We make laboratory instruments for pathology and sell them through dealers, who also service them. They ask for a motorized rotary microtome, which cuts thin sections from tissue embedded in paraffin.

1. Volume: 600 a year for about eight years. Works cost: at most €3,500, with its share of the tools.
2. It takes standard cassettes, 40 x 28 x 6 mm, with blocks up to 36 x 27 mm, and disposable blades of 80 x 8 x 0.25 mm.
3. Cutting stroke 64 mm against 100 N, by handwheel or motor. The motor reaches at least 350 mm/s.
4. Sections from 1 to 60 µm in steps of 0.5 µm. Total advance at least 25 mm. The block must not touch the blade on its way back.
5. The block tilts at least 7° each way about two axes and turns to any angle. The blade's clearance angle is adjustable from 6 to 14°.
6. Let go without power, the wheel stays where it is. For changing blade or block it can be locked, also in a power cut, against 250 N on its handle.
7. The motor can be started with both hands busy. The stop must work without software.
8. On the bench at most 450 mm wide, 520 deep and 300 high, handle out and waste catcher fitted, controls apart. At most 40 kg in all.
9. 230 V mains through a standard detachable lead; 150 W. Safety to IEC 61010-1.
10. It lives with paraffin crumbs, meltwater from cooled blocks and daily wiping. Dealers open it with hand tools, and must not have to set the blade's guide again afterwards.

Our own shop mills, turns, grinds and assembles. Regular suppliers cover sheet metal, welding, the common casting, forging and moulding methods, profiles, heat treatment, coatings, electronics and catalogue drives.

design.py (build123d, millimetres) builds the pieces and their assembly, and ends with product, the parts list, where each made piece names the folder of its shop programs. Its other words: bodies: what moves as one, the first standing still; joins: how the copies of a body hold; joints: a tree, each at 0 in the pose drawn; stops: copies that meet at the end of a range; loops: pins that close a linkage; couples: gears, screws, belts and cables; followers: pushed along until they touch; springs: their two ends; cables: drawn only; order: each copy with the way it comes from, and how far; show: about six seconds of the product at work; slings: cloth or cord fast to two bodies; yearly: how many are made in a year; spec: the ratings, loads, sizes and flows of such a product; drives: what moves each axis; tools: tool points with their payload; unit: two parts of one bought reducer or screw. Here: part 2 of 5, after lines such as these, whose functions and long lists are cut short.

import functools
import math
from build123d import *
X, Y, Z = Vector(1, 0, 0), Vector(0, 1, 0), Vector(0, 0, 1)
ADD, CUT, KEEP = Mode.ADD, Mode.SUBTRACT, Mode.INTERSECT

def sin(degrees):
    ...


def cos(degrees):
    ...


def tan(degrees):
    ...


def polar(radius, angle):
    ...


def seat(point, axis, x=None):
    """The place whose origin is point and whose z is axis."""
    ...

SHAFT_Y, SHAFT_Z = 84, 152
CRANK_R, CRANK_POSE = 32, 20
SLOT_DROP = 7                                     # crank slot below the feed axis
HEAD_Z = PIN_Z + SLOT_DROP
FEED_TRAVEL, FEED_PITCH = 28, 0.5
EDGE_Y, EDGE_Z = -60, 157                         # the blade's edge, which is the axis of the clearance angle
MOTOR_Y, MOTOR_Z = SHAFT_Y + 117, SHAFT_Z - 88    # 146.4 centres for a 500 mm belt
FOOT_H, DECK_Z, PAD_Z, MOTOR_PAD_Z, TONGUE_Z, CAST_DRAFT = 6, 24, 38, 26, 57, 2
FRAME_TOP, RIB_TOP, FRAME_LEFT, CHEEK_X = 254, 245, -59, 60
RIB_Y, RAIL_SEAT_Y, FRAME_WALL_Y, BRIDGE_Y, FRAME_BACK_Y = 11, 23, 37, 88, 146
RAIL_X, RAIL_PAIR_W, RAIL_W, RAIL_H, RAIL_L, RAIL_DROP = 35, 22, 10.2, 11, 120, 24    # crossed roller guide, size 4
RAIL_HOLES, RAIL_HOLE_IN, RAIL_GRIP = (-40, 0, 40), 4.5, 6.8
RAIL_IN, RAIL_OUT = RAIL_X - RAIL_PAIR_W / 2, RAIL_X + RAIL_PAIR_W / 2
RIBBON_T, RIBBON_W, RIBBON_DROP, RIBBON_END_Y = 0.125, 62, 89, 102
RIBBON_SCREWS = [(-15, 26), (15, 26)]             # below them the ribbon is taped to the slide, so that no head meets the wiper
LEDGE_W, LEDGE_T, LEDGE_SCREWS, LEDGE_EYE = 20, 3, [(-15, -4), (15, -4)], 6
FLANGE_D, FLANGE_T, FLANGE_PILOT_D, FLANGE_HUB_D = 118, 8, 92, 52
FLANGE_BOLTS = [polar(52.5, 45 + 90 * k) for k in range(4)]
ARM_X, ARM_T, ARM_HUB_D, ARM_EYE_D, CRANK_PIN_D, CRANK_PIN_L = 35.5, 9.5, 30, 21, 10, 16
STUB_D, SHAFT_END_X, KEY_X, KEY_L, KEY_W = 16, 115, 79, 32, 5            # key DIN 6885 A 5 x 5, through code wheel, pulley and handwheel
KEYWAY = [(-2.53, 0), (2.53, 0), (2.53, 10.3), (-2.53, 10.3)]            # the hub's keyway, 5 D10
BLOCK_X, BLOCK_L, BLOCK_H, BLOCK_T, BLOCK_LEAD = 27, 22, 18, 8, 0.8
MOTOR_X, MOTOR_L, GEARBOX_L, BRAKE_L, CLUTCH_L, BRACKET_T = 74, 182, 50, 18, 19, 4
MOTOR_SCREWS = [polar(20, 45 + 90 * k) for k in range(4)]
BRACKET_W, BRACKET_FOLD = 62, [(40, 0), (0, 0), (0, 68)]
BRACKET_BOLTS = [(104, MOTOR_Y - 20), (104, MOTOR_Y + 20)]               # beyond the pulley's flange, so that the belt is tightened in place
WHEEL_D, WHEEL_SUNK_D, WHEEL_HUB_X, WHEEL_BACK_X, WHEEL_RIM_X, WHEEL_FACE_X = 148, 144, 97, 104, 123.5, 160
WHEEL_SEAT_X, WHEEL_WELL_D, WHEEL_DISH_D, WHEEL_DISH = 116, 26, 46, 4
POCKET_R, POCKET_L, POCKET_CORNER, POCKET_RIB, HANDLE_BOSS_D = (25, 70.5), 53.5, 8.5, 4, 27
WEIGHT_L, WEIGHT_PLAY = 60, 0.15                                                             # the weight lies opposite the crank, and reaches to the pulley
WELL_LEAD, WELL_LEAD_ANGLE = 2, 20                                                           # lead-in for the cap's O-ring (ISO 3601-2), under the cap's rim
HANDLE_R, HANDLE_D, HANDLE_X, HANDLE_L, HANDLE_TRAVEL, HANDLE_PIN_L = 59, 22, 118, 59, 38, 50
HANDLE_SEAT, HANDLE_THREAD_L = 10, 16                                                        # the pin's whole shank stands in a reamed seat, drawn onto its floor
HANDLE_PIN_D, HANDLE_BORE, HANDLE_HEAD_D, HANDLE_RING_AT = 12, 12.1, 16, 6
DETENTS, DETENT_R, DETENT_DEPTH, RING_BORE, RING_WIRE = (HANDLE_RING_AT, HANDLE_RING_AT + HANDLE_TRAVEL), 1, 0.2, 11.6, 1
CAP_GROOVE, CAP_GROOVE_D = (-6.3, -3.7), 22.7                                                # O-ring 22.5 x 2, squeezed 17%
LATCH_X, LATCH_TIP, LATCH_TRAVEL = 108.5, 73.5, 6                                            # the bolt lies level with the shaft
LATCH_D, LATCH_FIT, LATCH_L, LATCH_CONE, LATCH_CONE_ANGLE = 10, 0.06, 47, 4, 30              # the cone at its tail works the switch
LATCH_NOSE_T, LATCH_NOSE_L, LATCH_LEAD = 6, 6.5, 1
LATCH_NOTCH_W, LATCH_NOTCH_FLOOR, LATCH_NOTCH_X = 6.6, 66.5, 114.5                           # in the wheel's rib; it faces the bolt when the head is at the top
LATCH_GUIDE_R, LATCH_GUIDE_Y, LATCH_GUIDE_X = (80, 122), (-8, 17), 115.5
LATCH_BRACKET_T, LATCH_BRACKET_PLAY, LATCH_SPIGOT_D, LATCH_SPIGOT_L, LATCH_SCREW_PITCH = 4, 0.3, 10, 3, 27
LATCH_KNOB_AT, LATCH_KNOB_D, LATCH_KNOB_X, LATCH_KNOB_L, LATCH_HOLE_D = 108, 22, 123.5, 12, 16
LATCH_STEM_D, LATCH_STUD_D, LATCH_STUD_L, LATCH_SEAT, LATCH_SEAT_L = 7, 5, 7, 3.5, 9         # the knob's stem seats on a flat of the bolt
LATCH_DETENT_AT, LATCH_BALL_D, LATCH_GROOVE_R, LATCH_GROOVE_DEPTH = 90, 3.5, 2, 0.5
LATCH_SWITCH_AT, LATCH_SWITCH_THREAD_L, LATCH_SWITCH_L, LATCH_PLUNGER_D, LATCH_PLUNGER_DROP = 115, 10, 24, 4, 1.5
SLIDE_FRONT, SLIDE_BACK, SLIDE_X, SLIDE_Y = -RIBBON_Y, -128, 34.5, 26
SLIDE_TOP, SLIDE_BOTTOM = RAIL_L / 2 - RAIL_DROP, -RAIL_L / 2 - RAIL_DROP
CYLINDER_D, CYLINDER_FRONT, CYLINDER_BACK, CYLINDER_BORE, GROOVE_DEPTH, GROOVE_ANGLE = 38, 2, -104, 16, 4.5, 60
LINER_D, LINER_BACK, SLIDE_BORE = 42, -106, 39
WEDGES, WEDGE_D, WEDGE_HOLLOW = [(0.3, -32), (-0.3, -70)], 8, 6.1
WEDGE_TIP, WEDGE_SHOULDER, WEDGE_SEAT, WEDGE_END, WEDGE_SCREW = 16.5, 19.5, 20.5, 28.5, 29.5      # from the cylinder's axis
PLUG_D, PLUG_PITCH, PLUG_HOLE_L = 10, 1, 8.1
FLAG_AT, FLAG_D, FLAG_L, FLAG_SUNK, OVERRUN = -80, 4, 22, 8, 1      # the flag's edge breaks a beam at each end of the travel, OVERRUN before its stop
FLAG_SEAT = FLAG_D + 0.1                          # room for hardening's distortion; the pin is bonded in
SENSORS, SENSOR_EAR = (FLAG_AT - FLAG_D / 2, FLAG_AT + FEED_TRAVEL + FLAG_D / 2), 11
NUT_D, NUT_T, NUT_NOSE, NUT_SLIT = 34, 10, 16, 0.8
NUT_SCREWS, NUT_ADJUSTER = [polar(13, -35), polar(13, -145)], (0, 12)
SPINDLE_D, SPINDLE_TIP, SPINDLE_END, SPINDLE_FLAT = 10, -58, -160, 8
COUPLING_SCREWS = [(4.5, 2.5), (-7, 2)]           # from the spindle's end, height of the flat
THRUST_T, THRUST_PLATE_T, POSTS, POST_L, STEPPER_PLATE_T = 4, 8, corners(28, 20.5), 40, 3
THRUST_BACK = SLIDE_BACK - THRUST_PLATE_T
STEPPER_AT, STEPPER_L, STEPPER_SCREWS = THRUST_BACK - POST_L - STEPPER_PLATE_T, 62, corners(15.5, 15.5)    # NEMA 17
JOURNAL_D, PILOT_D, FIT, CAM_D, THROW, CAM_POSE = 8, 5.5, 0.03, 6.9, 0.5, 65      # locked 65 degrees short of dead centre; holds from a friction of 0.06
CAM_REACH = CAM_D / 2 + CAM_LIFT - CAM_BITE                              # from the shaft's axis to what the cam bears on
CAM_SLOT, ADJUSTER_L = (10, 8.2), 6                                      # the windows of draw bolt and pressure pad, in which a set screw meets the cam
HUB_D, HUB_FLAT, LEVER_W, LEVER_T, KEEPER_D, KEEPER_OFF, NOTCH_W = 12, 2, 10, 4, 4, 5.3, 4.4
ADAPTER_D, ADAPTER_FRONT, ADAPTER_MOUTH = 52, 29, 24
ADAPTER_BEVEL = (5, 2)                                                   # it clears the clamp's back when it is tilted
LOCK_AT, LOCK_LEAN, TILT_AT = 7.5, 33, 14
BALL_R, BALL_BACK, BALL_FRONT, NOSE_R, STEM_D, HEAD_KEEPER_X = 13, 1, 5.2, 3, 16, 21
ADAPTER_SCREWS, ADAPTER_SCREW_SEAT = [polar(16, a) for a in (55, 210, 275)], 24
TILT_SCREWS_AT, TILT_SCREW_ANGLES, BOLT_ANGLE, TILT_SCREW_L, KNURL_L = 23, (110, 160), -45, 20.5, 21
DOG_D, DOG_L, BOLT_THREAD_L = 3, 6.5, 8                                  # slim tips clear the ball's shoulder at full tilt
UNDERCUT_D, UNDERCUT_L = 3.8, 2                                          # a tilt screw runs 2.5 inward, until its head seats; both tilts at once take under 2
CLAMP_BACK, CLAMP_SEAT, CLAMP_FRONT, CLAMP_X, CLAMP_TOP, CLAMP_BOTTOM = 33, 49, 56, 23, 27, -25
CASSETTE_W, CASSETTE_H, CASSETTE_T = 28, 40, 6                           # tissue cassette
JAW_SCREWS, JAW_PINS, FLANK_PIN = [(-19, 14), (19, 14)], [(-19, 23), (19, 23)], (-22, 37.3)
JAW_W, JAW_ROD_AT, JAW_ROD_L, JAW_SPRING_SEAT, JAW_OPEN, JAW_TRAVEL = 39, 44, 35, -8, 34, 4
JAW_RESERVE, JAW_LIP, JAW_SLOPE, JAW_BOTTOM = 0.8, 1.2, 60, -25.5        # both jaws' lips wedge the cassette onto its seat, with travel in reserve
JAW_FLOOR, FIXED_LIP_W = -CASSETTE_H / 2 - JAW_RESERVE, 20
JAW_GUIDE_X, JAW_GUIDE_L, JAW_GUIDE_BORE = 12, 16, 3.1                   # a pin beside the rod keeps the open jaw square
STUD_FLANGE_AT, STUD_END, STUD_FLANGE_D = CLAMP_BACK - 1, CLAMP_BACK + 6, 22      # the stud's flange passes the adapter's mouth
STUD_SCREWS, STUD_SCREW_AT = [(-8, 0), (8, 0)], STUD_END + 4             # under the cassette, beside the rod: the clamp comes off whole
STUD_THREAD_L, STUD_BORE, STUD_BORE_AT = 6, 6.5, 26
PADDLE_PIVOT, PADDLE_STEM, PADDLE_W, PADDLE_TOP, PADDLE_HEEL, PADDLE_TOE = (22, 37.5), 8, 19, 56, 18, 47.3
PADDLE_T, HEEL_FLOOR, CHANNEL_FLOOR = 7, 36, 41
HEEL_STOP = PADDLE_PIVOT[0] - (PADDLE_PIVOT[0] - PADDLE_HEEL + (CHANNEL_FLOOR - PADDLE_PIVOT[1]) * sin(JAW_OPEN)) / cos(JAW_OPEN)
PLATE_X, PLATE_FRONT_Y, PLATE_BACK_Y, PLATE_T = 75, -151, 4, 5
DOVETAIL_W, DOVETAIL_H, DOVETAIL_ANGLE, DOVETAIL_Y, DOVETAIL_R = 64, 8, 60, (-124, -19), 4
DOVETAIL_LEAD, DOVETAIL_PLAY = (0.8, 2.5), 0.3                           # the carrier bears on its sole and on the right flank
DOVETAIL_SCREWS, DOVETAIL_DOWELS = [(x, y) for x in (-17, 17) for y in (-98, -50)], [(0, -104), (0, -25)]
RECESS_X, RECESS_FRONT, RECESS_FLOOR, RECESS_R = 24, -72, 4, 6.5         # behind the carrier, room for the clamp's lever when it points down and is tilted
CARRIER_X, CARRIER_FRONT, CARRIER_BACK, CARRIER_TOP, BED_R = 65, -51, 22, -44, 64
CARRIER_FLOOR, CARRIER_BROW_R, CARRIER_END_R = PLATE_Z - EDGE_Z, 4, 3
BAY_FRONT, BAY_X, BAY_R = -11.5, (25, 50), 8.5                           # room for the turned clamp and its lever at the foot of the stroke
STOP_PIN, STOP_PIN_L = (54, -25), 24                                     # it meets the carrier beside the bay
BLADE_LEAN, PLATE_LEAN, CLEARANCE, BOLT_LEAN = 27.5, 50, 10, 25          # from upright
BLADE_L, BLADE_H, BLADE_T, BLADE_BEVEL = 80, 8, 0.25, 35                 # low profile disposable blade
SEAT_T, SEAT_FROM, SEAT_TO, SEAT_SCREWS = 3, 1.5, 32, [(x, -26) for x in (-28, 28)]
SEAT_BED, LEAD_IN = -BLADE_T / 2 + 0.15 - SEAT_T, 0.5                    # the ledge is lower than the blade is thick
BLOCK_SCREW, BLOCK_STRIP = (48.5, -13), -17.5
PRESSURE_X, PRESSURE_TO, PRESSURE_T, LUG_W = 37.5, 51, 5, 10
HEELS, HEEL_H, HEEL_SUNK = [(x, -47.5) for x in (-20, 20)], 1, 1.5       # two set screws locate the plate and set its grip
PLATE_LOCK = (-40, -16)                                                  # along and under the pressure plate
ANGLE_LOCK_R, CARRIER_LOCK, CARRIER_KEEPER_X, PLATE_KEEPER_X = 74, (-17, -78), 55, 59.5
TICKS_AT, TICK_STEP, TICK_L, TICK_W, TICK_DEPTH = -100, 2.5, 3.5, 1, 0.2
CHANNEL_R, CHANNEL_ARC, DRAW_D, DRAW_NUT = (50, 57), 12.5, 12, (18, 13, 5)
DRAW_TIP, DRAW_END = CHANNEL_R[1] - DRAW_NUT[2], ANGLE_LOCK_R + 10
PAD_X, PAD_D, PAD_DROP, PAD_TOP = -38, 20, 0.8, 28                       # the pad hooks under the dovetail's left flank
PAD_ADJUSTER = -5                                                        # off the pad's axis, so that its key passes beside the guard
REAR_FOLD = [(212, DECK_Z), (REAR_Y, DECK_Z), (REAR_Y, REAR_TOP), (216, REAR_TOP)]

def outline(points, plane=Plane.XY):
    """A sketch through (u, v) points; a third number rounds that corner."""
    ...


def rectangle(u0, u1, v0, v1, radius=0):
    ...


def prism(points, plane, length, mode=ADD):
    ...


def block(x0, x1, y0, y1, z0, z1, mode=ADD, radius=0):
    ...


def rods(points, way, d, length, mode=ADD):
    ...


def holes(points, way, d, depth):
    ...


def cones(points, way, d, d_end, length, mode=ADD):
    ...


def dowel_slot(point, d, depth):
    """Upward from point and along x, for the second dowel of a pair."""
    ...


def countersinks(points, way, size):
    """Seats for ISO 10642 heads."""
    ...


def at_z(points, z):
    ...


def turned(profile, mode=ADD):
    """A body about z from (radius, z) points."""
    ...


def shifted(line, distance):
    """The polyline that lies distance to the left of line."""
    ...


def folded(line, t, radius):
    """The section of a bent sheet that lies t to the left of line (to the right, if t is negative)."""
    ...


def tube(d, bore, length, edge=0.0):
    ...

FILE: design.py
def make_link_block():
    with BuildPart() as link:
        block(-BLOCK_L / 2, BLOCK_L / 2, -BLOCK_H / 2 + 0.02, BLOCK_H / 2 - 0.02, 0, BLOCK_T, radius=2)
        chamfer(link.faces().sort_by(Axis.Z)[0].edges(), BLOCK_LEAD)
        holes([(0, 0, 0)], Z, CRANK_PIN_D + 0.03, BLOCK_T)
    return link.part


def make_motor_bracket():
    """x from the gearbox's face, y from the motor's axis, z from the pad."""
    axis = MOTOR_Z - MOTOR_PAD_Z
    with BuildPart() as bracket:
        prism(folded(BRACKET_FOLD, -BRACKET_T, BRACKET_T), Plane.XZ.offset(-BRACKET_W / 2), BRACKET_W)
        holes([(0, 0, axis)], X, 28.2, BRACKET_T)
        holes([(0, y, axis + z) for y, z in MOTOR_SCREWS], X, 5.5, BRACKET_T)
        with BuildSketch():
            with Locations(*[(x - MOTOR_X, y - MOTOR_Y) for x, y in BRACKET_BOLTS]):
                SlotOverall(12, 6.6, rotation=90)
        extrude(amount=BRACKET_T, mode=CUT)
    return bracket.part


def wheel_pocket(side, play=0.0):
    """Half of the ring between the wheel's hub and its rim, less play all round: the weight's half (-1), or the empty one round the handle's boss (1)."""
    inner, outer = POCKET_R
    with BuildSketch(Plane.XY.offset(WHEEL_BACK_X + POCKET_L)) as half:
        Circle(outer)
        Circle(inner, mode=CUT)
        with Locations((0, HANDLE_R)):
            Circle(HANDLE_BOSS_D / 2, mode=CUT)
        with Locations((0, side * (outer + POCKET_RIB) / 2)):
            Rectangle(WHEEL_D, outer, mode=KEEP)
        fillet(half.vertices(), POCKET_CORNER)
        if play:
            offset(amount=-play)
    return half.sketch


def make_balance_weight():
    """With the empty pocket opposite, the crank's lobe and the ribbon's spring, it balances the slide. It is bedded in elastic polyurethane adhesive."""
    with BuildPart() as weight:
        extrude(wheel_pocket(-1, WEIGHT_PLAY), WEIGHT_L, dir=-Z)
        chamfer(weight.edges().filter_by(Plane.XY), 0.5)
    return weight.part


LATCH_NOTCH = rectangle(LATCH_NOTCH_FLOOR, WHEEL_D / 2 + 5, -LATCH_NOTCH_W / 2, LATCH_NOTCH_W / 2, 2.2)


def make_handwheel():
    rim, sunk, dish, well = WHEEL_D / 2, WHEEL_SUNK_D / 2, WHEEL_FACE_X - WHEEL_DISH, WHEEL_WELL_D / 2
    with BuildPart() as wheel:
        turned([(STUB_D / 2, WHEEL_HUB_X), (18, WHEEL_HUB_X), (18, WHEEL_BACK_X), (sunk, WHEEL_BACK_X), (sunk, WHEEL_RIM_X), (rim, WHEEL_RIM_X), (rim, WHEEL_FACE_X, 2.5),
                (WHEEL_DISH_D / 2, WHEEL_FACE_X), (WHEEL_DISH_D / 2 - 1.5, dish), (well + WELL_LEAD * tan(WELL_LEAD_ANGLE), dish), (well, dish - WELL_LEAD),
                (well, WHEEL_SEAT_X), (STUB_D / 2, WHEEL_SEAT_X)])
        prism(KEYWAY, Plane.XY.offset(WHEEL_HUB_X), WHEEL_SEAT_X - WHEEL_HUB_X, CUT)
        for side in (-1, 1):
            extrude(wheel_pocket(side), POCKET_L, dir=-Z, mode=CUT)
        holes([(0, HANDLE_R, WHEEL_FACE_X)], -Z, HANDLE_D + 0.4, WHEEL_FACE_X - HANDLE_X)
        holes([(0, HANDLE_R, HANDLE_X)], -Z, HANDLE_PIN_D, HANDLE_SEAT)
        holes([(0, HANDLE_R, WHEEL_BACK_X)], Z, 6.6, HANDLE_X - WHEEL_BACK_X)
        prism(LATCH_NOTCH, Plane.XY.offset(WHEEL_BACK_X), LATCH_NOTCH_X - WHEEL_BACK_X, CUT)      # for the wheel lock
    return wheel.part


def make_wheel_cap():
    plug, root, (low, high) = WHEEL_WELL_D / 2 - 0.08, CAP_GROOVE_D / 2, CAP_GROOVE
    with BuildPart() as cap:
        turned([(0, -10), (plug - 1, -10), (plug, -8.5), (plug, low), (root, low), (root, high), (plug, high),
                (plug, 0), (plug + 1.6, 0), (plug + 1.6, 1.5), (9, 1.5), (9, WHEEL_DISH + 1, 1.5), (0, WHEEL_DISH + 1)])
    return cap.part


HANDLE_GUIDE, RING_GROOVE, RING_GROOVE_D = HANDLE_PIN_L - HANDLE_TRAVEL, (HANDLE_RING_AT - 0.6, HANDLE_RING_AT + 0.6), 14.2
HANDLE_PIN_R, HANDLE_PIN_TOP, PIN_SLOT = HANDLE_PIN_D / 2 - 0.01, HANDLE_L - 0.5, (1.5, 2)


def make_handle():
    r, bore, room, (low, high) = HANDLE_D / 2, HANDLE_BORE / 2, HANDLE_HEAD_D / 2, RING_GROOVE
    with BuildPart() as handle:
        turned([(bore, 0), (r - 0.8, 0), (r, 0.8), (r, HANDLE_L, 2), (room, HANDLE_L), (room, HANDLE_GUIDE), (bore, HANDLE_GUIDE),
                (bore, high), (RING_GROOVE_D / 2, high), (RING_GROOVE_D / 2, low), (bore, low)])
    return handle.part


def make_handle_pin():
    """z = 0 at the mouth of its seat. The head is the handle's second bearing."""
    r, head, top = HANDLE_PIN_R, HANDLE_HEAD_D / 2 - 0.05, HANDLE_PIN_TOP
    with BuildPart() as pin:
        turned([(0, -HANDLE_SEAT), (r - 0.2, -HANDLE_SEAT), (r, 0.8 - HANDLE_SEAT), (r, HANDLE_PIN_L),
                (head, HANDLE_PIN_L), (head, top - 0.5), (head - 0.5, top), (0, top)])
        holes([(0, 0, -HANDLE_SEAT)], Z, 6, HANDLE_THREAD_L)
        with Locations(*[(0, 0, z) for z in DETENTS]):
            Torus(r - DETENT_DEPTH + DETENT_R, DETENT_R, mode=CUT)
        block(-HANDLE_D, HANDLE_D, -PIN_SLOT[0] / 2, PIN_SLOT[0] / 2, top - PIN_SLOT[1], top, CUT)
    return pin.part


# ================================================================ wheel lock
LATCH_R, LATCH_FOOT = (LATCH_D - LATCH_FIT) / 2, CHEEK_X + FLANGE_T + LATCH_BRACKET_T
LATCH_SPIGOT = (sum(LATCH_GUIDE_R) / 2, sum(LATCH_GUIDE_Y) / 2)
LATCH_SCREWS = [(LATCH_SPIGOT[0] + s * LATCH_SCREW_PITCH / 2, LATCH_SPIGOT[1]) for s in (-1, 1)]
FRONT_FLANGE_BOLTS, REAR_FLANGE_BOLTS = FLANGE_BOLTS[1:3], FLANGE_BOLTS[::3]
LATCH_SLOT = (LATCH_KNOB_AT - LATCH_TRAVEL / 2, LATCH_STEM_D + LATCH_TRAVEL, LATCH_STEM_D + 0.2)      # middle, length, width
LATCH_GROOVES = [LATCH_DETENT_AT - LATCH_TIP + shift for shift in (0, LATCH_TRAVEL)]
LATCH_STEM_L = LATCH_KNOB_X - LATCH_X - LATCH_SEAT


def make_wheel_lock_bracket():
    """It is centred on the flange's hub and held by the flange's two rear bolts; the gap at the top passes the code reader."""
    ring, ear, gap = FLANGE_HUB_D / 2 + 8, 47, 20
    end, (low, high) = LATCH_GUIDE_R[1] + 2, LATCH_GUIDE_Y
    with BuildPart() as bracket:
        prism([(-ring, -ear, ring), (ear, -ear, 15), (end, low, 4), (end, high, 4), (ear, ear, 15), (gap, ear, 4), (gap, 0), (-gap, 0), (-gap, 26, 4), (-ring, 26, 4)],
              Plane.XY, LATCH_BRACKET_T)
        holes([(0, 0, 0)], Z, FLANGE_HUB_D + LATCH_BRACKET_PLAY, LATCH_BRACKET_T)
        holes([(*LATCH_SPIGOT, 0)], Z, LATCH_SPIGOT_D + LATCH_BRACKET_PLAY, LATCH_BRACKET_T)
        holes(at_z(REAR_FLANGE_BOLTS, 0), Z, 6.6, LATCH_BRACKET_T)
        holes(at_z(LATCH_SCREWS, 0), Z, 5.5, LATCH_BRACKET_T)
    return bracket.part


def make_wheel_lock_guide():
    """In the shaft's frame; it reaches over the belt. The knob's stem runs in the slot, which stops the bolt at both ends and keeps it from turning."""
    (front, back), top = LATCH_GUIDE_R, LATCH_GUIDE_Y[1]
    with BuildPart() as guide:
        block(front, back, *LATCH_GUIDE_Y, LATCH_FOOT, LATCH_GUIDE_X, radius=1)
        rods([(*LATCH_SPIGOT, LATCH_FOOT)], -Z, LATCH_SPIGOT_D, LATCH_SPIGOT_L)
        chamfer(guide.faces().sort_by(Axis.Z)[0].edges(), 0.4)
        holes(at_z(LATCH_SCREWS, LATCH_FOOT), Z, 5, 12)
        holes([(front, 0, LATCH_X)], X, LATCH_D, back - front)
        for at, d in ((LATCH_DETENT_AT, 6), (LATCH_SWITCH_AT, 8)):
            holes([(at, top, LATCH_X)], -Y, d, top)
        with BuildSketch(Plane((LATCH_SLOT[0], 0, LATCH_X))):
            SlotOverall(*LATCH_SLOT[1:])
        extrude(amount=LATCH_GUIDE_X - LATCH_X, mode=CUT)
    return guide.part


def make_wheel_lock_bolt():
    """z = 0 at the nose, whose flanks are parallel, so that no torque on the wheel pushes it out. It runs in grease."""
    r, half, knob_at = LATCH_R, LATCH_NOSE_T / 2, LATCH_KNOB_AT - LATCH_TIP
    with BuildPart() as bolt:
        turned([(0, 0), (r - 0.5, 0), (r, 0.5), (r, LATCH_L - LATCH_CONE), (r - LATCH_CONE * tan(LATCH_CONE_ANGLE), LATCH_L), (0, LATCH_L)])
        with Locations(*[(0, 0, z) for z in LATCH_GROOVES]):
            Torus(r - LATCH_GROOVE_DEPTH + LATCH_GROOVE_R, LATCH_GROOVE_R, mode=CUT)
        for s in (-1, 1):
            prism([(s * (half - LATCH_LEAD), 0), (s * half, LATCH_LEAD), (s * half, LATCH_NOSE_L), (s * LATCH_D, LATCH_NOSE_L), (s * LATCH_D, 0)],
                  Plane.YZ.offset(-LATCH_D), 2 * LATCH_D, CUT)
        block(LATCH_SEAT, LATCH_D, -LATCH_D, LATCH_D, knob_at - LATCH_SEAT_L / 2, knob_at + LATCH_SEAT_L / 2, CUT)
        holes([(LATCH_SEAT, 0, knob_at)], -X, LATCH_STUD_D, LATCH_D)
    return bolt.part


def make_wheel_lock_knob():
    """z = 0 at the shoulder. It is screwed in through the housing's wall, and covers the hole there; a nylon patch secures its thread."""
    stud, stem, r, top = LATCH_STUD_D / 2, LATCH_STEM_D / 2, LATCH_KNOB_D / 2, LATCH_STEM_L + LATCH_KNOB_L
    with BuildPart() as part:
        turned([(0, -LATCH_STUD_L), (stud - 0.6, -LATCH_STUD_L), (stud, 0.6 - LATCH_STUD_L), (stud, -UNDERCUT_L), (UNDERCUT_D / 2, -UNDERCUT_L), (UNDERCUT_D / 2, 0),
                (stem, 0), (stem, LATCH_STEM_L), (r - 0.5, LATCH_STEM_L), (r, LATCH_STEM_L + 0.5), (r, top - 1), (r - 1, top), (0, top)])
    return part.part


# ================================================================ slide and feed
FLAG_SLOT = (FLAG_AT + FEED_TRAVEL / 2, FEED_TRAVEL + FLAG_D + 2 * OVERRUN, 5)       # middle, length, width
CRANK_SLOT_FROM = -(SHAFT_Y - CRANK_R - BLOCK_L / 2 - 6)
LEAD_TO = CRANK_SLOT_FROM - 6
GROOVE_ROOT = CYLINDER_D / 2 - GROOVE_DEPTH


def make_slide():
    with BuildPart() as slide:
        prism([(SLIDE_BOTTOM, SLIDE_FRONT), (SLIDE_TOP, SLIDE_FRONT), (SLIDE_TOP, -FRAME_WALL_Y), (SLIDE_Y, -FRAME_WALL_Y), (SLIDE_Y, SLIDE_BACK),
               (-SLIDE_Y, SLIDE_BACK), (-SLIDE_Y, -FRAME_WALL_Y, 10.5), (SLIDE_BOTTOM, -FRAME_WALL_Y)], Plane.YZ.offset(-SLIDE_X), 2 * SLIDE_X)
        for s in (-1, 1):
            block(s * RAIL_IN, s * SLIDE_X, SLIDE_BOTTOM, SLIDE_TOP, -RAIL_SEAT_Y, SLIDE_FRONT, CUT)
        prism([(-SLOT_DROP - BLOCK_H / 2, SLIDE_BACK), (-SLOT_DROP + BLOCK_H / 2, SLIDE_BACK), (-SLOT_DROP + BLOCK_H / 2, CRANK_SLOT_FROM, 5.5),
               (-SLOT_DROP - BLOCK_H / 2, CRANK_SLOT_FROM, 5.5)], Plane.YZ.offset(BLOCK_X - 0.3), 10, CUT)
        prism([(BLOCK_H / 2 - SLOT_DROP + BLOCK_LEAD, SLIDE_X), (BLOCK_H / 2 - SLOT_DROP, SLIDE_X - BLOCK_LEAD), (-BLOCK_H / 2 - SLOT_DROP, SLIDE_X - BLOCK_LEAD),
               (-BLOCK_H / 2 - SLOT_DROP - BLOCK_LEAD, SLIDE_X)], Plane((0, 0, SLIDE_BACK), x_dir=Y, z_dir=-Z), SLIDE_BACK - LEAD_TO, CUT)
        holes([(0, 0, SLIDE_FRONT)], -Z, SLIDE_BORE, SLIDE_FRONT - SLIDE_BACK)
        holes([(0, 0, SLIDE_FRONT)], -Z, LINER_D, SLIDE_FRONT - LINER_BACK)
        holes([(s * (RAIL_IN + RAIL_HOLE_IN), y - RAIL_DROP, -RAIL_SEAT_Y) for s in (-1, 1) for y in RAIL_HOLES], -Z, 4, 10.5)
        holes(at_z(RIBBON_SCREWS, SLIDE_FRONT), -Z, 3, 8)
        holes(at_z(POSTS, SLIDE_BACK), Z, 4, 11)
        holes([(-SLIDE_X, *at) for at in WEDGES], X, WEDGE_D, 18)
        holes([(-SLIDE_X, *at) for at in WEDGES], X, PLUG_D, PLUG_HOLE_L)
        holes([(s * SENSOR_EAR, SLIDE_Y, z) for s in (-1, 1) for z in SENSORS], -Y, 3, 6)
        with BuildSketch(Plane((0, SLIDE_Y, FLAG_SLOT[0]), x_dir=Z, z_dir=Y)):
            SlotOverall(*FLAG_SLOT[1:])
        extrude(amount=-10, mode=CUT)
    return slide.part


def make_liner():
    """The feed cylinder's bearing; the wedges pass its side, the flag its top."""
    r, bore = LINER_D / 2 - 0.02, CYLINDER_D / 2
    with BuildPart() as liner:
        turned([(bore + 0.6, LINER_BACK), (r - 0.5, LINER_BACK), (r, LINER_BACK + 0.5), (r, SLIDE_FRONT), (bore, SLIDE_FRONT), (bore, LINER_BACK + 0.6)])
        holes([(-r, *at) for at in WEDGES], X, WEDGE_D + 0.5, r)
        with BuildSketch(Plane((0, r, FLAG_SLOT[0]), x_dir=Z, z_dir=Y)):
            SlotOverall(FLAG_SLOT[1] + 1, FLAG_SLOT[2] + 1)
        extrude(amount=-r, mode=CUT)
    return liner.part


def make_feed_cylinder():
    r, bore = CYLINDER_D / 2 - 0.01, CYLINDER_BORE / 2
    mouth = GROOVE_DEPTH * tan(GROOVE_ANGLE / 2)
    with BuildPart() as cylinder:
        turned([(bore, CYLINDER_BACK), (r - 0.8, CYLINDER_BACK), (r, CYLINDER_BACK + 0.8), (r, CYLINDER_FRONT - 0.5), (r - 0.5, CYLINDER_FRONT),
                (BALL_R, CYLINDER_FRONT), (BALL_R, CYLINDER_FRONT + 0.8), (BALL_R - 0.4, CYLINDER_FRONT + 1.2), (bore, CYLINDER_FRONT + 1.2)])
        prism([(-GROOVE_ROOT, 0), (-CYLINDER_D / 2, mouth), (-CYLINDER_D / 2, -mouth)], Plane.XY.offset(CYLINDER_BACK), CYLINDER_FRONT - CYLINDER_BACK, CUT)
        holes([(0, CYLINDER_D / 2, FLAG_AT)], -Y, FLAG_SEAT, FLAG_SUNK + 0.5)
        holes(at_z(ADAPTER_SCREWS, CYLINDER_FRONT), -Z, 3, 10.5)
        holes(at_z(NUT_SCREWS, CYLINDER_BACK), Z, 3, 9)
    return cylinder.part


def make_wedge():
    """z = 0 on the cylinder's axis. The spring lies in the hollow."""
    r = WEDGE_D / 2 - 0.02
    tip, root = ((z - GROOVE_ROOT) * tan(GROOVE_ANGLE / 2) - WEDGES[0][0] for z in (WEDGE_TIP, WEDGE_SHOULDER))
    with BuildPart() as wedge:
        turned([(0, WEDGE_TIP), (tip, WEDGE_TIP), (root, WEDGE_SHOULDER), (r - 0.3, WEDGE_SHOULDER), (r, WEDGE_SHOULDER + 0.3), (r, WEDGE_END), (0, WEDGE_END)])
        holes([(0, 0, WEDGE_SEAT)], Z, WEDGE_HOLLOW, WEDGE_END - WEDGE_SEAT)
    return wedge.part


def make_feed_nut():
    """z = 0 on the cylinder's rear face. One screw draws the slit together, which takes the play out of the thread."""
    nose = CYLINDER_BORE / 2 - 0.02
    with BuildPart() as nut:
        turned([(SPINDLE_D / 2, -NUT_T), (NUT_D / 2, -NUT_T), (NUT_D / 2, 0), (nose, 0), (nose, NUT_NOSE - 0.5), (nose - 0.5, NUT_NOSE), (SPINDLE_D / 2, NUT_NOSE)])
        block(-NUT_D, NUT_D, -2, NUT_D, -6 - NUT_SLIT, -6, CUT)
        holes(at_z(NUT_SCREWS, -NUT_T), Z, 3.4, NUT_T)
        holes(at_z([NUT_ADJUSTER], -NUT_T), Z, 3, NUT_T)
        holes(at_z([NUT_ADJUSTER], -NUT_T), Z, 3.4, NUT_T - 6)
    return nut.part


COLLAR_AT = SLIDE_BACK + THRUST_T
SPINDLE_THREAD_END, LOCK_THREAD = COLLAR_AT + 6, (THRUST_BACK - THRUST_T + 1, THRUST_BACK - 13.5)


def make_spindle():
    r = SPINDLE_D / 2
    with BuildPart() as spindle:
        turned([(0, SPINDLE_TIP), (r - 0.6, SPINDLE_TIP), (r, SPINDLE_TIP - 0.6), (r, COLLAR_AT + 3), (9.5, COLLAR_AT + 3), (9.5, COLLAR_AT), (3.99, COLLAR_AT),
                (3.99, LOCK_THREAD[1] + 0.6), (3.4, LOCK_THREAD[1]), (3, LOCK_THREAD[1]), (3, SPINDLE_END + 0.4), (2.6, SPINDLE_END), (0, SPINDLE_END)])
        block(-3, 3, COUPLING_SCREWS[0][1], 3, SPINDLE_END, SPINDLE_END + SPINDLE_FLAT, CUT)
    return spindle.part


def make_thrust_plate():
    with BuildPart() as plate:
        block(-SLIDE_X, SLIDE_X, -SLIDE_Y, SLIDE_Y, 0, THRUST_PLATE_T, radius=4)
        holes([(0, 0, 0)], Z, 12, THRUST_PLATE_T)
        holes(at_z(POSTS + [NUT_ADJUSTER], 0), Z, 4.5, THRUST_PLATE_T)      # the fifth lets a key reach the nut's adjuster
    return plate.part


def make_stepper_plate():
    with BuildPart() as plate:
        block(-SLIDE_X, SLIDE_X, -SLIDE_Y, SLIDE_Y, 0, STEPPER_PLATE_T, radius=4)
        holes([(0, 0, 0)], Z, 22.3, STEPPER_PLATE_T)
        holes(at_z(POSTS, 0), Z, 4.5, STEPPER_PLATE_T)
        holes(at_z(STEPPER_SCREWS, 0), Z, 3.4, STEPPER_PLATE_T)
    return plate.part


# ================================================================ eccentric locks
def slant(angle, along, out):
    """(y, z) from the blade's edge of a point along and out of a face that leans by angle."""
    return along * sin(angle) - out * cos(angle), along * cos(angle) + out * sin(angle)


def on_carrier(x, y, z):
    return x, EDGE_Y + y, EDGE_Z + z


PLATE_LOCK_AT, ANGLE_LOCK_AT = slant(PLATE_LEAN, *PLATE_LOCK), slant(BOLT_LEAN, -ANGLE_LOCK_R, 0)

# at: the shaft's shoulder; side: where the lever is; lever, pull, keeper: directions from +y toward +z; opens: degrees about +x;
# worn: where the keeper stops the lever if the adjuster is slack; hard: where a hand's full force takes it, as the parts give;
# pilot: the length of a second journal beyond the cam; flat_at: the head's lever lies on its shaft's axis, so that its tail clears the nose
LOCKS = {
    "head": dict(at=(ADAPTER_D / 2, -LOCK_AT, HEAD_Z), side=1, lever=90 + LOCK_LEAN, pull=180, opens=-36, worn=40, hard=12, flat=1, flat_at=0,
                 hub=(9, 17), journal=ADAPTER_D / 2 - BALL_R, cam=2 * BALL_R - 1, pilot=8, keeper=90, notch=ADAPTER_D / 2 - HEAD_KEEPER_X),
    "carrier": dict(at=on_carrier(-CARRIER_X, *CARRIER_LOCK), side=-1, lever=130, pull=90, opens=50, worn=-40, flat=1,
                    hub=(HUB_D, 12), journal=CARRIER_X + PAD_X - PAD_D / 2, cam=PAD_D - 1, pilot=8, keeper=0, notch=CARRIER_X - CARRIER_KEEPER_X),
    "angle": dict(at=on_carrier(CARRIER_X, *ANGLE_LOCK_AT), side=1, lever=180, pull=-90 - BOLT_LEAN, opens=-50, worn=30, flat=-1,
                  hub=(HUB_D, 13), journal=58.7, cam=12, pilot=0, keeper=180, notch=CARRIER_X - CARRIER_KEEPER_X),
    "plate": dict(at=on_carrier(CARRIER_X, *PLATE_LOCK_AT), side=1, lever=58, pull=-PLATE_LEAN, opens=30, worn=-40, hard=-20, flat=-1,
                  hub=(HUB_D, 11), journal=59.6, cam=10, pilot=0, keeper=0, notch=CARRIER_X - PLATE_KEEPER_X)}


def lock_place(name):
    lock = LOCKS[name]
    axis = X * lock["side"]
    return seat(lock["at"], axis, Vector(0, *polar(1, lock["lever"])).cross(axis))


def hub_flat(name):
    return LOCKS[name]["flat"] * LOCKS[name].get("flat_at", HUB_FLAT)


def lever_place(name):
    lock = LOCKS[name]
    return lock_place(name) * seat((hub_flat(name), 0, lock["hub"][1] - LEVER_W / 2), X * lock["flat"], -Z * lock["flat"])


def cam_centre(name):
    lock = LOCKS[name]
    return polar(THROW, 90 + lock["side"] * (lock["pull"] + math.copysign(CAM_POSE, lock["opens"]) - lock["lever"]))


def keeper_notch(name):
    """The way that the notch's floor faces, and its distance from the axis: its two edges meet the keeper at the ends of the lever's swing."""
    lock, r, worn = LOCKS[name], (JOURNAL_D - FIT) / 2, LOCKS[name]["worn"]
    contact = math.degrees(math.acos((KEEPER_OFF - KEEPER_D / 2) / r))
    return 90 + lock["side"] * (lock["keeper"] - (lock["opens"] + worn) / 2 - lock["lever"]), r * cos(contact + abs(lock["opens"] - worn) / 2)


def eccentric(name):
    """Hub with a flat for the lever, journal with a notch for its keeper, and the cam at the far end."""
    lock = LOCKS[name]
    hub, top, r, end = lock["hub"][0] / 2, lock["hub"][1], (JOURNAL_D - FIT) / 2, -lock["journal"]
    facing, floor = keeper_notch(name)
    with BuildPart() as shaft:
        turned([(0, end), (r, end), (r, 0.2), (hub, 0.2), (hub, top - 0.5), (hub - 0.5, top), (0, top)])
        rods([(*cam_centre(name), end)], -Z, CAM_D, lock["cam"])
        if lock["pilot"]:
            pilot, tip = (PILOT_D - FIT) / 2, end - lock["cam"] - lock["pilot"]
            turned([(0, tip), (pilot - 0.5, tip), (pilot, tip + 0.5), (pilot, end - lock["cam"]), (0, end - lock["cam"])])
        prism(rectangle(floor, JOURNAL_D, -JOURNAL_D, JOURNAL_D), Plane((0, 0, -lock["notch"] - NOTCH_W / 2), x_dir=(*polar(1, facing), 0), z_dir=Z), NOTCH_W, CUT)
        block(hub_flat(name), lock["flat"] * hub, -hub, hub, top - LEVER_W, top, CUT)
        holes([(-hub, 0, top - LEVER_W / 2)], X, 3, 2 * hub)
    return shaft.part


def make_head_eccentric():
    return eccentric("head")


def make_carrier_eccentric():
    return eccentric("carrier")


def make_angle_eccentric():
    return eccentric("angle")


def make_plate_eccentric():
    return eccentric("plate")


def lever(tail, reach):
    with BuildPart() as part:
        block(-LEVER_W / 2, LEVER_W / 2, -tail, reach, 0, LEVER_T, radius=2)
        holes([(0, 0, 0)], Z, 3.4, LEVER_T)
        countersinks([(0, 0, LEVER_T)], -Z, 3)
    return part.part


def make_lever():
    return lever(5, 38)


def make_long_lever():
    return lever(11, 42)


# ================================================================ specimen head
HEAD_KEEPER, KEEPER_HOLE_L, PILOT_HOLE_L = (HEAD_KEEPER_X, KEEPER_OFF), 14.5, 9
BOLT_HOLE_L = BOLT_THREAD_L + 3.5


def radial(angle, radius=STEM_D / 2):
    """A place on the ball's stem that looks outward at angle."""
    return seat((*polar(radius, angle), TILT_SCREWS_AT), (*polar(1, angle), 0), Z)


def make_adapter():
    """The cup is a little wider than the ball, which bears on its lip."""
    r, mouth, cup = ADAPTER_D / 2, ADAPTER_MOUTH / 2, BALL_R + 0.02
    lip = (mouth, TILT_AT + math.sqrt(BALL_R ** 2 - mouth ** 2))
    equator = (cup, lip[1] - math.sqrt(cup ** 2 - mouth ** 2))
    with BuildPart() as adapter:
        with BuildSketch(Plane.XZ):
            with BuildLine():
                Polyline(equator, (cup, CYLINDER_FRONT), (r - 0.5, CYLINDER_FRONT), (r, CYLINDER_FRONT + 0.5), (r, ADAPTER_FRONT - ADAPTER_BEVEL[1]),
                         (r - ADAPTER_BEVEL[0], ADAPTER_FRONT), (mouth, ADAPTER_FRONT), lip)
                RadiusArc(lip, equator, cup)
            make_face()
        revolve(axis=Axis.Z)
        holes(at_z(ADAPTER_SCREWS, CYLINDER_FRONT), Z, 3.2, ADAPTER_FRONT)
        holes(at_z(ADAPTER_SCREWS, ADAPTER_SCREW_SEAT), Z, 5.8, ADAPTER_FRONT)
        holes([(0, 0, LOCK_AT)], X, JOURNAL_D, r)
        holes([(0, 0, LOCK_AT)], -X, PILOT_D, BALL_R + PILOT_HOLE_L)
        holes([(*HEAD_KEEPER, CYLINDER_FRONT)], Z, KEEPER_D, KEEPER_HOLE_L)
        for angle, d in (*((a, 5) for a in TILT_SCREW_ANGLES), (BOLT_ANGLE, 6.8)):
            holes([(0, 0, TILT_SCREWS_AT)], (*polar(1, angle), 0), d, r)
        holes([(*polar(r, BOLT_ANGLE), TILT_SCREWS_AT)], (*polar(-1, BOLT_ANGLE), 0), 8, BOLT_HOLE_L)
    return adapter.part


def make_ball_stud():
    """The clamp is screwed to the flange; with the clamp off, a key reaches the set screw that adjusts the lock through the bore."""
    stem, flange, bore, back = STEM_D / 2, STUD_FLANGE_D / 2 - 0.02, STUD_BORE / 2, TILT_AT + BALL_BACK
    rim, neck = ((math.sqrt(BALL_R ** 2 - z ** 2), TILT_AT + z) for z in (BALL_BACK, BALL_FRONT))
    with BuildPart() as stud:
        with BuildSketch(Plane.XZ):
            with BuildLine():
                RadiusArc(rim, neck, -BALL_R)
                Polyline(neck, (stem, neck[1]), (stem, STUD_FLANGE_AT), (flange, STUD_FLANGE_AT), (flange, STUD_END - 0.6), (flange - 0.6, STUD_END),
                         (bore, STUD_END), (bore, STUD_BORE_AT), (3, STUD_BORE_AT), (3, back + 0.5), (3.5, back), rim)
            make_face()
        revolve(axis=Axis.Z)
        holes(at_z(STUD_SCREWS, STUD_END), -Z, 3, STUD_THREAD_L)
    return stud.part


def make_thrust_piece():
    """Its nose has the ball's centre and lies in the adjuster's cup, so that the head tilts without pushing it back."""
    back, r = LOCK_AT + CAM_REACH, BALL_R - 0.05
    with BuildPart() as piece:
        turned([(0, back), (r, back), (r, back + 1.2), (NOSE_R, back + 1.2), (NOSE_R, TILT_AT), (0, TILT_AT)])
        with Locations((0, 0, TILT_AT)):
            Sphere(NOSE_R, arc_size1=0, align=None)
    return piece.part


def make_tilt_screw():
    end, top = TILT_SCREW_L - UNDERCUT_L, TILT_SCREW_L + KNURL_L
    with BuildPart() as screw:
        turned([(0, 0), (DOG_D / 2 - 0.3, 0), (DOG_D / 2, 0.3), (DOG_D / 2, DOG_L - 1), (2.5, DOG_L), (2.5, end), (UNDERCUT_D / 2, end), (UNDERCUT_D / 2, TILT_SCREW_L),
                (5, TILT_SCREW_L), (5, top - 0.8), (4.2, top), (0, top)])
    return screw.part


CLAMP_FLOOR = -CASSETTE_H / 2
LIP_FOOT = CLAMP_SEAT + CASSETTE_T - JAW_RESERVE / tan(JAW_SLOPE)
LIP_CREST = LIP_FOOT + (JAW_RESERVE + JAW_LIP) / tan(JAW_SLOPE)
TOE_CHANNEL = rectangle(-PADDLE_STEM / 2 - 0.1, PADDLE_STEM / 2 + 0.1, 0, CLAMP_TOP + 10, 3.2)
HEEL_ROOM = rectangle(-PADDLE_STEM / 2 - 2.4, PADDLE_STEM / 2 + 2.4, HEEL_STOP, PADDLE_HEEL + 1.5, 2.2)      # its round corners lie beside the lever
JAW_GUIDE_AT = (JAW_GUIDE_X, JAW_BOTTOM + 0.2, JAW_ROD_AT)


def make_clamp_body():
    with BuildPart() as body:
        block(-CLAMP_X, CLAMP_X, CLAMP_BOTTOM, CLAMP_TOP, CLAMP_BACK, CLAMP_SEAT, radius=1.5)
        prism([(-JAW_W / 2 - 0.2, CLAMP_BACK), (JAW_W / 2 + 0.2, CLAMP_BACK), (JAW_W / 2 + 0.2, CLAMP_SEAT), (-JAW_W / 2 - 0.2, CLAMP_SEAT)],
              Plane.XZ.offset(-CLAMP_FLOOR), 10, CUT)
        holes([(s * (CLAMP_X - 1), -3, CLAMP_SEAT) for s in (-1, 1)], -Z, 17, 9)
        half = PADDLE_STEM / 2 + 0.1
        block(-half, half, PADDLE_HEEL, CLAMP_TOP, CLAMP_BACK, CLAMP_SEAT, CUT)
        for plan, floor in ((TOE_CHANNEL, CHANNEL_FLOOR), (HEEL_ROOM, HEEL_FLOOR)):
            prism(plan, Plane.XY.offset(floor), CLAMP_SEAT - floor, CUT)
        holes([(0, CLAMP_TOP, JAW_ROD_AT)], -Y, 7.3, CLAMP_TOP - JAW_SPRING_SEAT)
        holes([(0, CLAMP_TOP, JAW_ROD_AT)], -Y, 4, CLAMP_TOP - CLAMP_BOTTOM)
        holes([JAW_GUIDE_AT], Y, JAW_GUIDE_BORE, JAW_GUIDE_L + 2)
        holes([(0, 0, STUD_END)], -Z, STUD_FLANGE_D, STUD_END - CLAMP_BACK)
        holes(at_z(STUD_SCREWS, STUD_END), Z, 3.4, CLAMP_SEAT - STUD_END)
        holes(at_z(STUD_SCREWS, STUD_SCREW_AT), Z, 6, CLAMP_SEAT - STUD_SCREW_AT)
        holes([(-CLAMP_X, *FLANK_PIN)], X, 3, 2 * CLAMP_X)
        holes(at_z(JAW_PINS, CLAMP_SEAT), -Z, 3, 5.6)
        holes([(-CLAMP_X, *PADDLE_PIVOT)], X, 4, 2 * CLAMP_X)      # through, so that the pin can be driven out
        holes(at_z(JAW_SCREWS, CLAMP_SEAT), -Z, 3, 9)
    return body.part


def make_fixed_jaw():
    wall, crest, cheek = -JAW_FLOOR, CASSETTE_H / 2 - JAW_LIP, CASSETTE_W / 2 + 0.7
    with BuildPart() as jaw:
        prism([(-CLAMP_X, CLAMP_TOP, 1.5), (-CLAMP_X, 7, 1), (-cheek, 7, 1), (-cheek, wall, 1.6), (cheek, wall, 1.6), (cheek, 7, 1), (CLAMP_X, 7, 1), (CLAMP_X, CLAMP_TOP, 1.5)],
              Plane.XY.offset(CLAMP_SEAT), CLAMP_FRONT - CLAMP_SEAT)
        prism([(wall, LIP_FOOT), (crest, LIP_CREST), (crest, CLAMP_FRONT), (wall, CLAMP_FRONT)], Plane.YZ.offset(-FIXED_LIP_W / 2), FIXED_LIP_W)
        holes([(*JAW_PINS[0], CLAMP_SEAT)], Z, 3, CLAMP_FRONT - CLAMP_SEAT)
        dowel_slot((*JAW_PINS[1], CLAMP_SEAT), 3, CLAMP_FRONT - CLAMP_SEAT)
        holes(at_z(JAW_SCREWS, CLAMP_SEAT), Z, 3.4, CLAMP_FRONT - CLAMP_SEAT)
        countersinks(at_z(JAW_SCREWS, CLAMP_FRONT), -Z, 3)
    return jaw.part


def make_sprung_jaw():
    crest, front = JAW_LIP - CASSETTE_H / 2, CLAMP_FRONT + 1
    with BuildPart() as jaw:
        prism([(JAW_BOTTOM, 39), (JAW_FLOOR, 39), (JAW_FLOOR, LIP_FOOT), (crest, LIP_CREST), (crest, front), (JAW_BOTTOM, front)],
              Plane.YZ.offset(-JAW_W / 2), JAW_W)
        holes([(x, JAW_FLOOR, JAW_ROD_AT) for x in (0, JAW_GUIDE_X)], -Y, 3, JAW_FLOOR - JAW_BOTTOM)
    return jaw.part


def make_clamp_lever():
    stem, blade, back, front = PADDLE_STEM / 2, PADDLE_W / 2, PADDLE_PIVOT[1] - PADDLE_T / 2, PADDLE_PIVOT[1] + PADDLE_T / 2
    with BuildPart() as paddle:
        prism([(-stem, PADDLE_HEEL), (stem, PADDLE_HEEL), (stem, 38, 3.2), (blade, 38, 2), (blade, PADDLE_TOP, 2.5), (-blade, PADDLE_TOP, 2.5), (-blade, 38, 2), (-stem, 38, 3.2)],
              Plane.XY.offset(back), front - back)
        block(-stem, stem, PADDLE_HEEL, PADDLE_HEEL + 5, front, PADDLE_TOE)
        holes([(-stem, *PADDLE_PIVOT)], X, 4.05, PADDLE_STEM)
    return paddle.part


def make_jaw_spring():
    return tube(6.8, 5, JAW_FLOOR + JAW_ROD_L - JAW_SPRING_SEAT)


def make_wedge_spring():
    return tube(5.8, 3.8, WEDGE_SCREW - WEDGE_SEAT)


RIBBON_SPRING_Y = (RIBBON_END_Y + LEDGE_W / 2, REAR_FOLD[-1][0])


def make_ribbon_spring():
    """1.5 to 4.7 N keep the ribbon taut."""
    return tube(7, 5.8, RIBBON_SPRING_Y[1] - RIBBON_SPRING_Y[0])


# ================================================================ blade carrier
def make_carrier_plate():
    with BuildPart() as plate:
        block(-PLATE_X, PLATE_X, PLATE_FRONT_Y, PLATE_BACK_Y, 0, PLATE_T, radius=2)
        holes(at_z(DOVETAIL_SCREWS + DOVETAIL_DOWELS + [STOP_PIN], 0), Z, 5.5, PLATE_T)
    return plate.part


def dovetail_section(floor, play=0.0):
    """With play, the groove: wider on the left and higher."""
    foot = DOVETAIL_W / 2 - DOVETAIL_H / tan(DOVETAIL_ANGLE)
    top = foot + (DOVETAIL_H + play) / tan(DOVETAIL_ANGLE)
    return [(-foot - play, floor), (foot, floor), (top, floor + DOVETAIL_H + play), (-top - play, floor + DOVETAIL_H + play)]


def dovetail_flank(height):
    """The line of the right flank at that height, from behind the guide to its lead-in and on into the air."""
    foot, (front, back), (narrower, length) = dovetail_section(0)[1][0], DOVETAIL_Y, DOVETAIL_LEAD
    return shifted([(foot, back + 8), (foot, front + length), (foot - 4 * narrower, front - 3 * length)], height / tan(DOVETAIL_ANGLE))


FRONT_SCREWS, RECESS_SCREWS = DOVETAIL_SCREWS[::2], DOVETAIL_SCREWS[1::2]


def make_dovetail():
    with BuildPart() as guide:
        loft([outline([*dovetail_flank(z)[::-1], *[(-x, y) for x, y in dovetail_flank(z)]], Plane.XY.offset(z)) for z in (0, DOVETAIL_H)], ruled=True)
        block(-DOVETAIL_W / 2 + 0.6, DOVETAIL_W / 2 - 0.6, *DOVETAIL_Y, 0, DOVETAIL_H, KEEP, DOVETAIL_R)
        block(-RECESS_X, RECESS_X, RECESS_FRONT, DOVETAIL_Y[1] + RECESS_R, RECESS_FLOOR, DOVETAIL_H, CUT, RECESS_R)
        holes(at_z(DOVETAIL_SCREWS, 0), Z, 5.5, DOVETAIL_H)
        holes(at_z(FRONT_SCREWS, DOVETAIL_H), -Z, 9.5, 5.3)
        countersinks(at_z(RECESS_SCREWS, RECESS_FLOOR), -Z, 5)
        holes(at_z(DOVETAIL_DOWELS, 0), Z, 5, DOVETAIL_H)
    return guide.part


CARRIER_FLANK = [(CARRIER_FRONT, CARRIER_FLOOR), (CARRIER_BACK, CARRIER_FLOOR), (CARRIER_BACK, CARRIER_TOP), (CARRIER_FRONT, CARRIER_TOP, CARRIER_BROW_R)]


def carrier_bay():
    """The plan of the bay in the carrier's back, which widens at 45 degrees."""
    inner, outer = BAY_X
    right = [(inner, BAY_FRONT, BAY_R), (outer, BAY_FRONT + outer - inner, BAY_R), (outer, CARRIER_BACK + 30)]
    return right + [(-x, *rest) for x, *rest in right[::-1]]


# Each keeper's head lies 8 below its lock's axis
CARRIER_KEEPERS = [(-CARRIER_KEEPER_X, CARRIER_LOCK[0] + KEEPER_OFF, CARRIER_LOCK[1] - 8), (CARRIER_KEEPER_X, ANGLE_LOCK_AT[0] - KEEPER_OFF, ANGLE_LOCK_AT[1] - 8)]
TOWARD_EDGE = Vector(0, *slant(BOLT_LEAN, 1, 0))
# angle, from radius, to radius: the clearance angle's scale on the segment, and its index on the base
SCALE = [(TICKS_AT + k * TICK_STEP, BED_R - 1.5 - TICK_L / (1 + k % 2), BED_R - 1.5) for k in range(-2, 3)]
INDEX = [(TICKS_AT, BED_R + 1.5, BED_R + 1.5 + TICK_L)]


def engrave(ticks):
    """On the left end of the carrier."""
    with BuildSketch(Plane.YZ.offset(-CARRIER_X)) as marks:
        for angle, start, end in ticks:
            with Locations(polar((start + end) / 2, angle)):
                SlotCenterToCenter(end - start, TICK_W, rotation=angle)
    extrude(marks.sketch, TICK_DEPTH, mode=CUT)


def make_carrier_base():
    with BuildPart() as base:
        prism(CARRIER_FLANK, Plane.YZ.offset(-CARRIER_X), 2 * CARRIER_X)
        fillet([e for e in base.edges() if abs(e.center().X) > 1 and e.center().Y < CARRIER_BACK - 1 and e.center().Z > CARRIER_FLOOR + 1], CARRIER_END_R)
        holes([(-CARRIER_X, 0, 0)], X, 2 * BED_R, 2 * CARRIER_X)
        prism(carrier_bay(), Plane.XY.offset(CARRIER_FLOOR), CARRIER_TOP - CARRIER_FLOOR, CUT)
        prism(dovetail_section(CARRIER_FLOOR, DOVETAIL_PLAY), Plane.XZ.offset(-CARRIER_BACK), CARRIER_BACK - CARRIER_FRONT, CUT)
        holes([(PAD_X, *CARRIER_LOCK)], -X, JOURNAL_D, CARRIER_X)
        holes([(PAD_X, *CARRIER_LOCK)], X, PILOT_D, PAD_D / 2 + PILOT_HOLE_L)
        holes([(CARRIER_X, *ANGLE_LOCK_AT)], -X, JOURNAL_D, CARRIER_X + 9)
        holes([(PAD_X, CARRIER_LOCK[0], CARRIER_FLOOR)], Z, PAD_D, CARRIER_TOP - CARRIER_FLOOR)
        holes([(0, 0, 0)], -TOWARD_EDGE, DRAW_D + 0.1, DRAW_END + 1.5)
        cones([-TOWARD_EDGE * (DRAW_END + 1.5)], -TOWARD_EDGE, DRAW_D, 0, DRAW_D / 2 / tan(59), CUT)
        holes([(0, 0, 0)], -TOWARD_EDGE, 4, DRAW_END + 16)      # a key reaches the draw bolt's adjuster from below
        holes(CARRIER_KEEPERS, -Z, 7.5, 25)
        holes(CARRIER_KEEPERS, Z, KEEPER_D, 18.5)
        engrave(INDEX)
    return base.part


PAD_LOCK_Z = CARRIER_LOCK[1] - CARRIER_FLOOR
PAD_HOOK = [-dovetail_section(0)[1][0] - z / tan(DOVETAIL_ANGLE) - PAD_X for z in (0, DOVETAIL_H + PAD_DROP)]      # the flank's foot and top


def cam_slot(z, reach):
    """The window for a cam, along x through a bolt that stands along z."""
    with BuildSketch(Plane.YZ.shift_origin((0, 0, z))) as window:
        SlotOverall(*CAM_SLOT, rotation=90)
    extrude(window.sketch, reach, both=True, mode=CUT)


def make_pressure_pad():
    """z = 0 on the carrier's sole. The cam lifts it under the dovetail's flank, which draws the carrier down and against the other flank."""
    r, (foot, top) = PAD_D / 2 - FIT, PAD_HOOK
    with BuildPart() as pad:
        turned([(0, PAD_DROP), (r, PAD_DROP), (r, PAD_TOP - 0.5), (r - 0.5, PAD_TOP), (0, PAD_TOP)])
        prism([(foot, 0), (PAD_D, 0), (PAD_D, DOVETAIL_H + PAD_DROP), (top, DOVETAIL_H + PAD_DROP)], Plane.XZ.offset(-r), PAD_D, CUT)
        cam_slot(PAD_LOCK_Z, PAD_D)
        holes([(PAD_ADJUSTER, 0, PAD_LOCK_Z)], Z, 5, PAD_TOP)
    return pad.part


def make_draw_bolt():
    """z = 0 at the blade's edge."""
    r, neck = DRAW_D / 2, -BED_R - 2
    with BuildPart() as bolt:
        turned([(0, -DRAW_END), (r - 0.5, -DRAW_END), (r, 0.5 - DRAW_END), (r, neck), (4, neck), (4, -DRAW_TIP - 0.8), (3.2, -DRAW_TIP), (0, -DRAW_TIP)])
        cam_slot(-ANGLE_LOCK_R, DRAW_D)
        holes([(0, 0, -ANGLE_LOCK_R)], -Z, 5, DRAW_END)
    return bolt.part


def make_draw_nut():
    """z = 0 at the blade's edge. Its back has the channel's curve."""
    length, width, _ = DRAW_NUT
    with BuildPart() as nut:
        block(-length / 2, length / 2, -width / 2, width / 2, -CHANNEL_R[1], -DRAW_TIP)
        rods([(-length / 2, 0, 0)], X, 2 * CHANNEL_R[1], length, KEEP)
        holes([(0, 0, 0)], -Z, 8, BED_R)
    return nut.part


WING_BACK, RELIEF_X, RELIEF_L = 8, BLADE_L / 2 + 1, 72
LUG_ROOM, LUG_POCKET = LUG_W / 2 + 0.4, (-50, -29.5, -22.6)      # half width; front, back and floor in the pressure plate's frame
LEDGE_Z = slant(BLADE_LEAN, -SEAT_TO - 1, SEAT_BED)[1]
SHELF, HEEL_TOP = -PRESSURE_T - HEEL_H, HEEL_SUNK - PRESSURE_T
PLATE_KEEPER = (PLATE_KEEPER_X, PLATE_LOCK_AT[0] + KEEPER_OFF, LEDGE_Z)
PAD_KEY_HOLE = (PAD_X + PAD_ADJUSTER, CARRIER_LOCK[0], LEDGE_Z)
BED_SCREWS = SEAT_SCREWS + [(s * BLOCK_SCREW[0], BLOCK_SCREW[1]) for s in (-1, 1)]
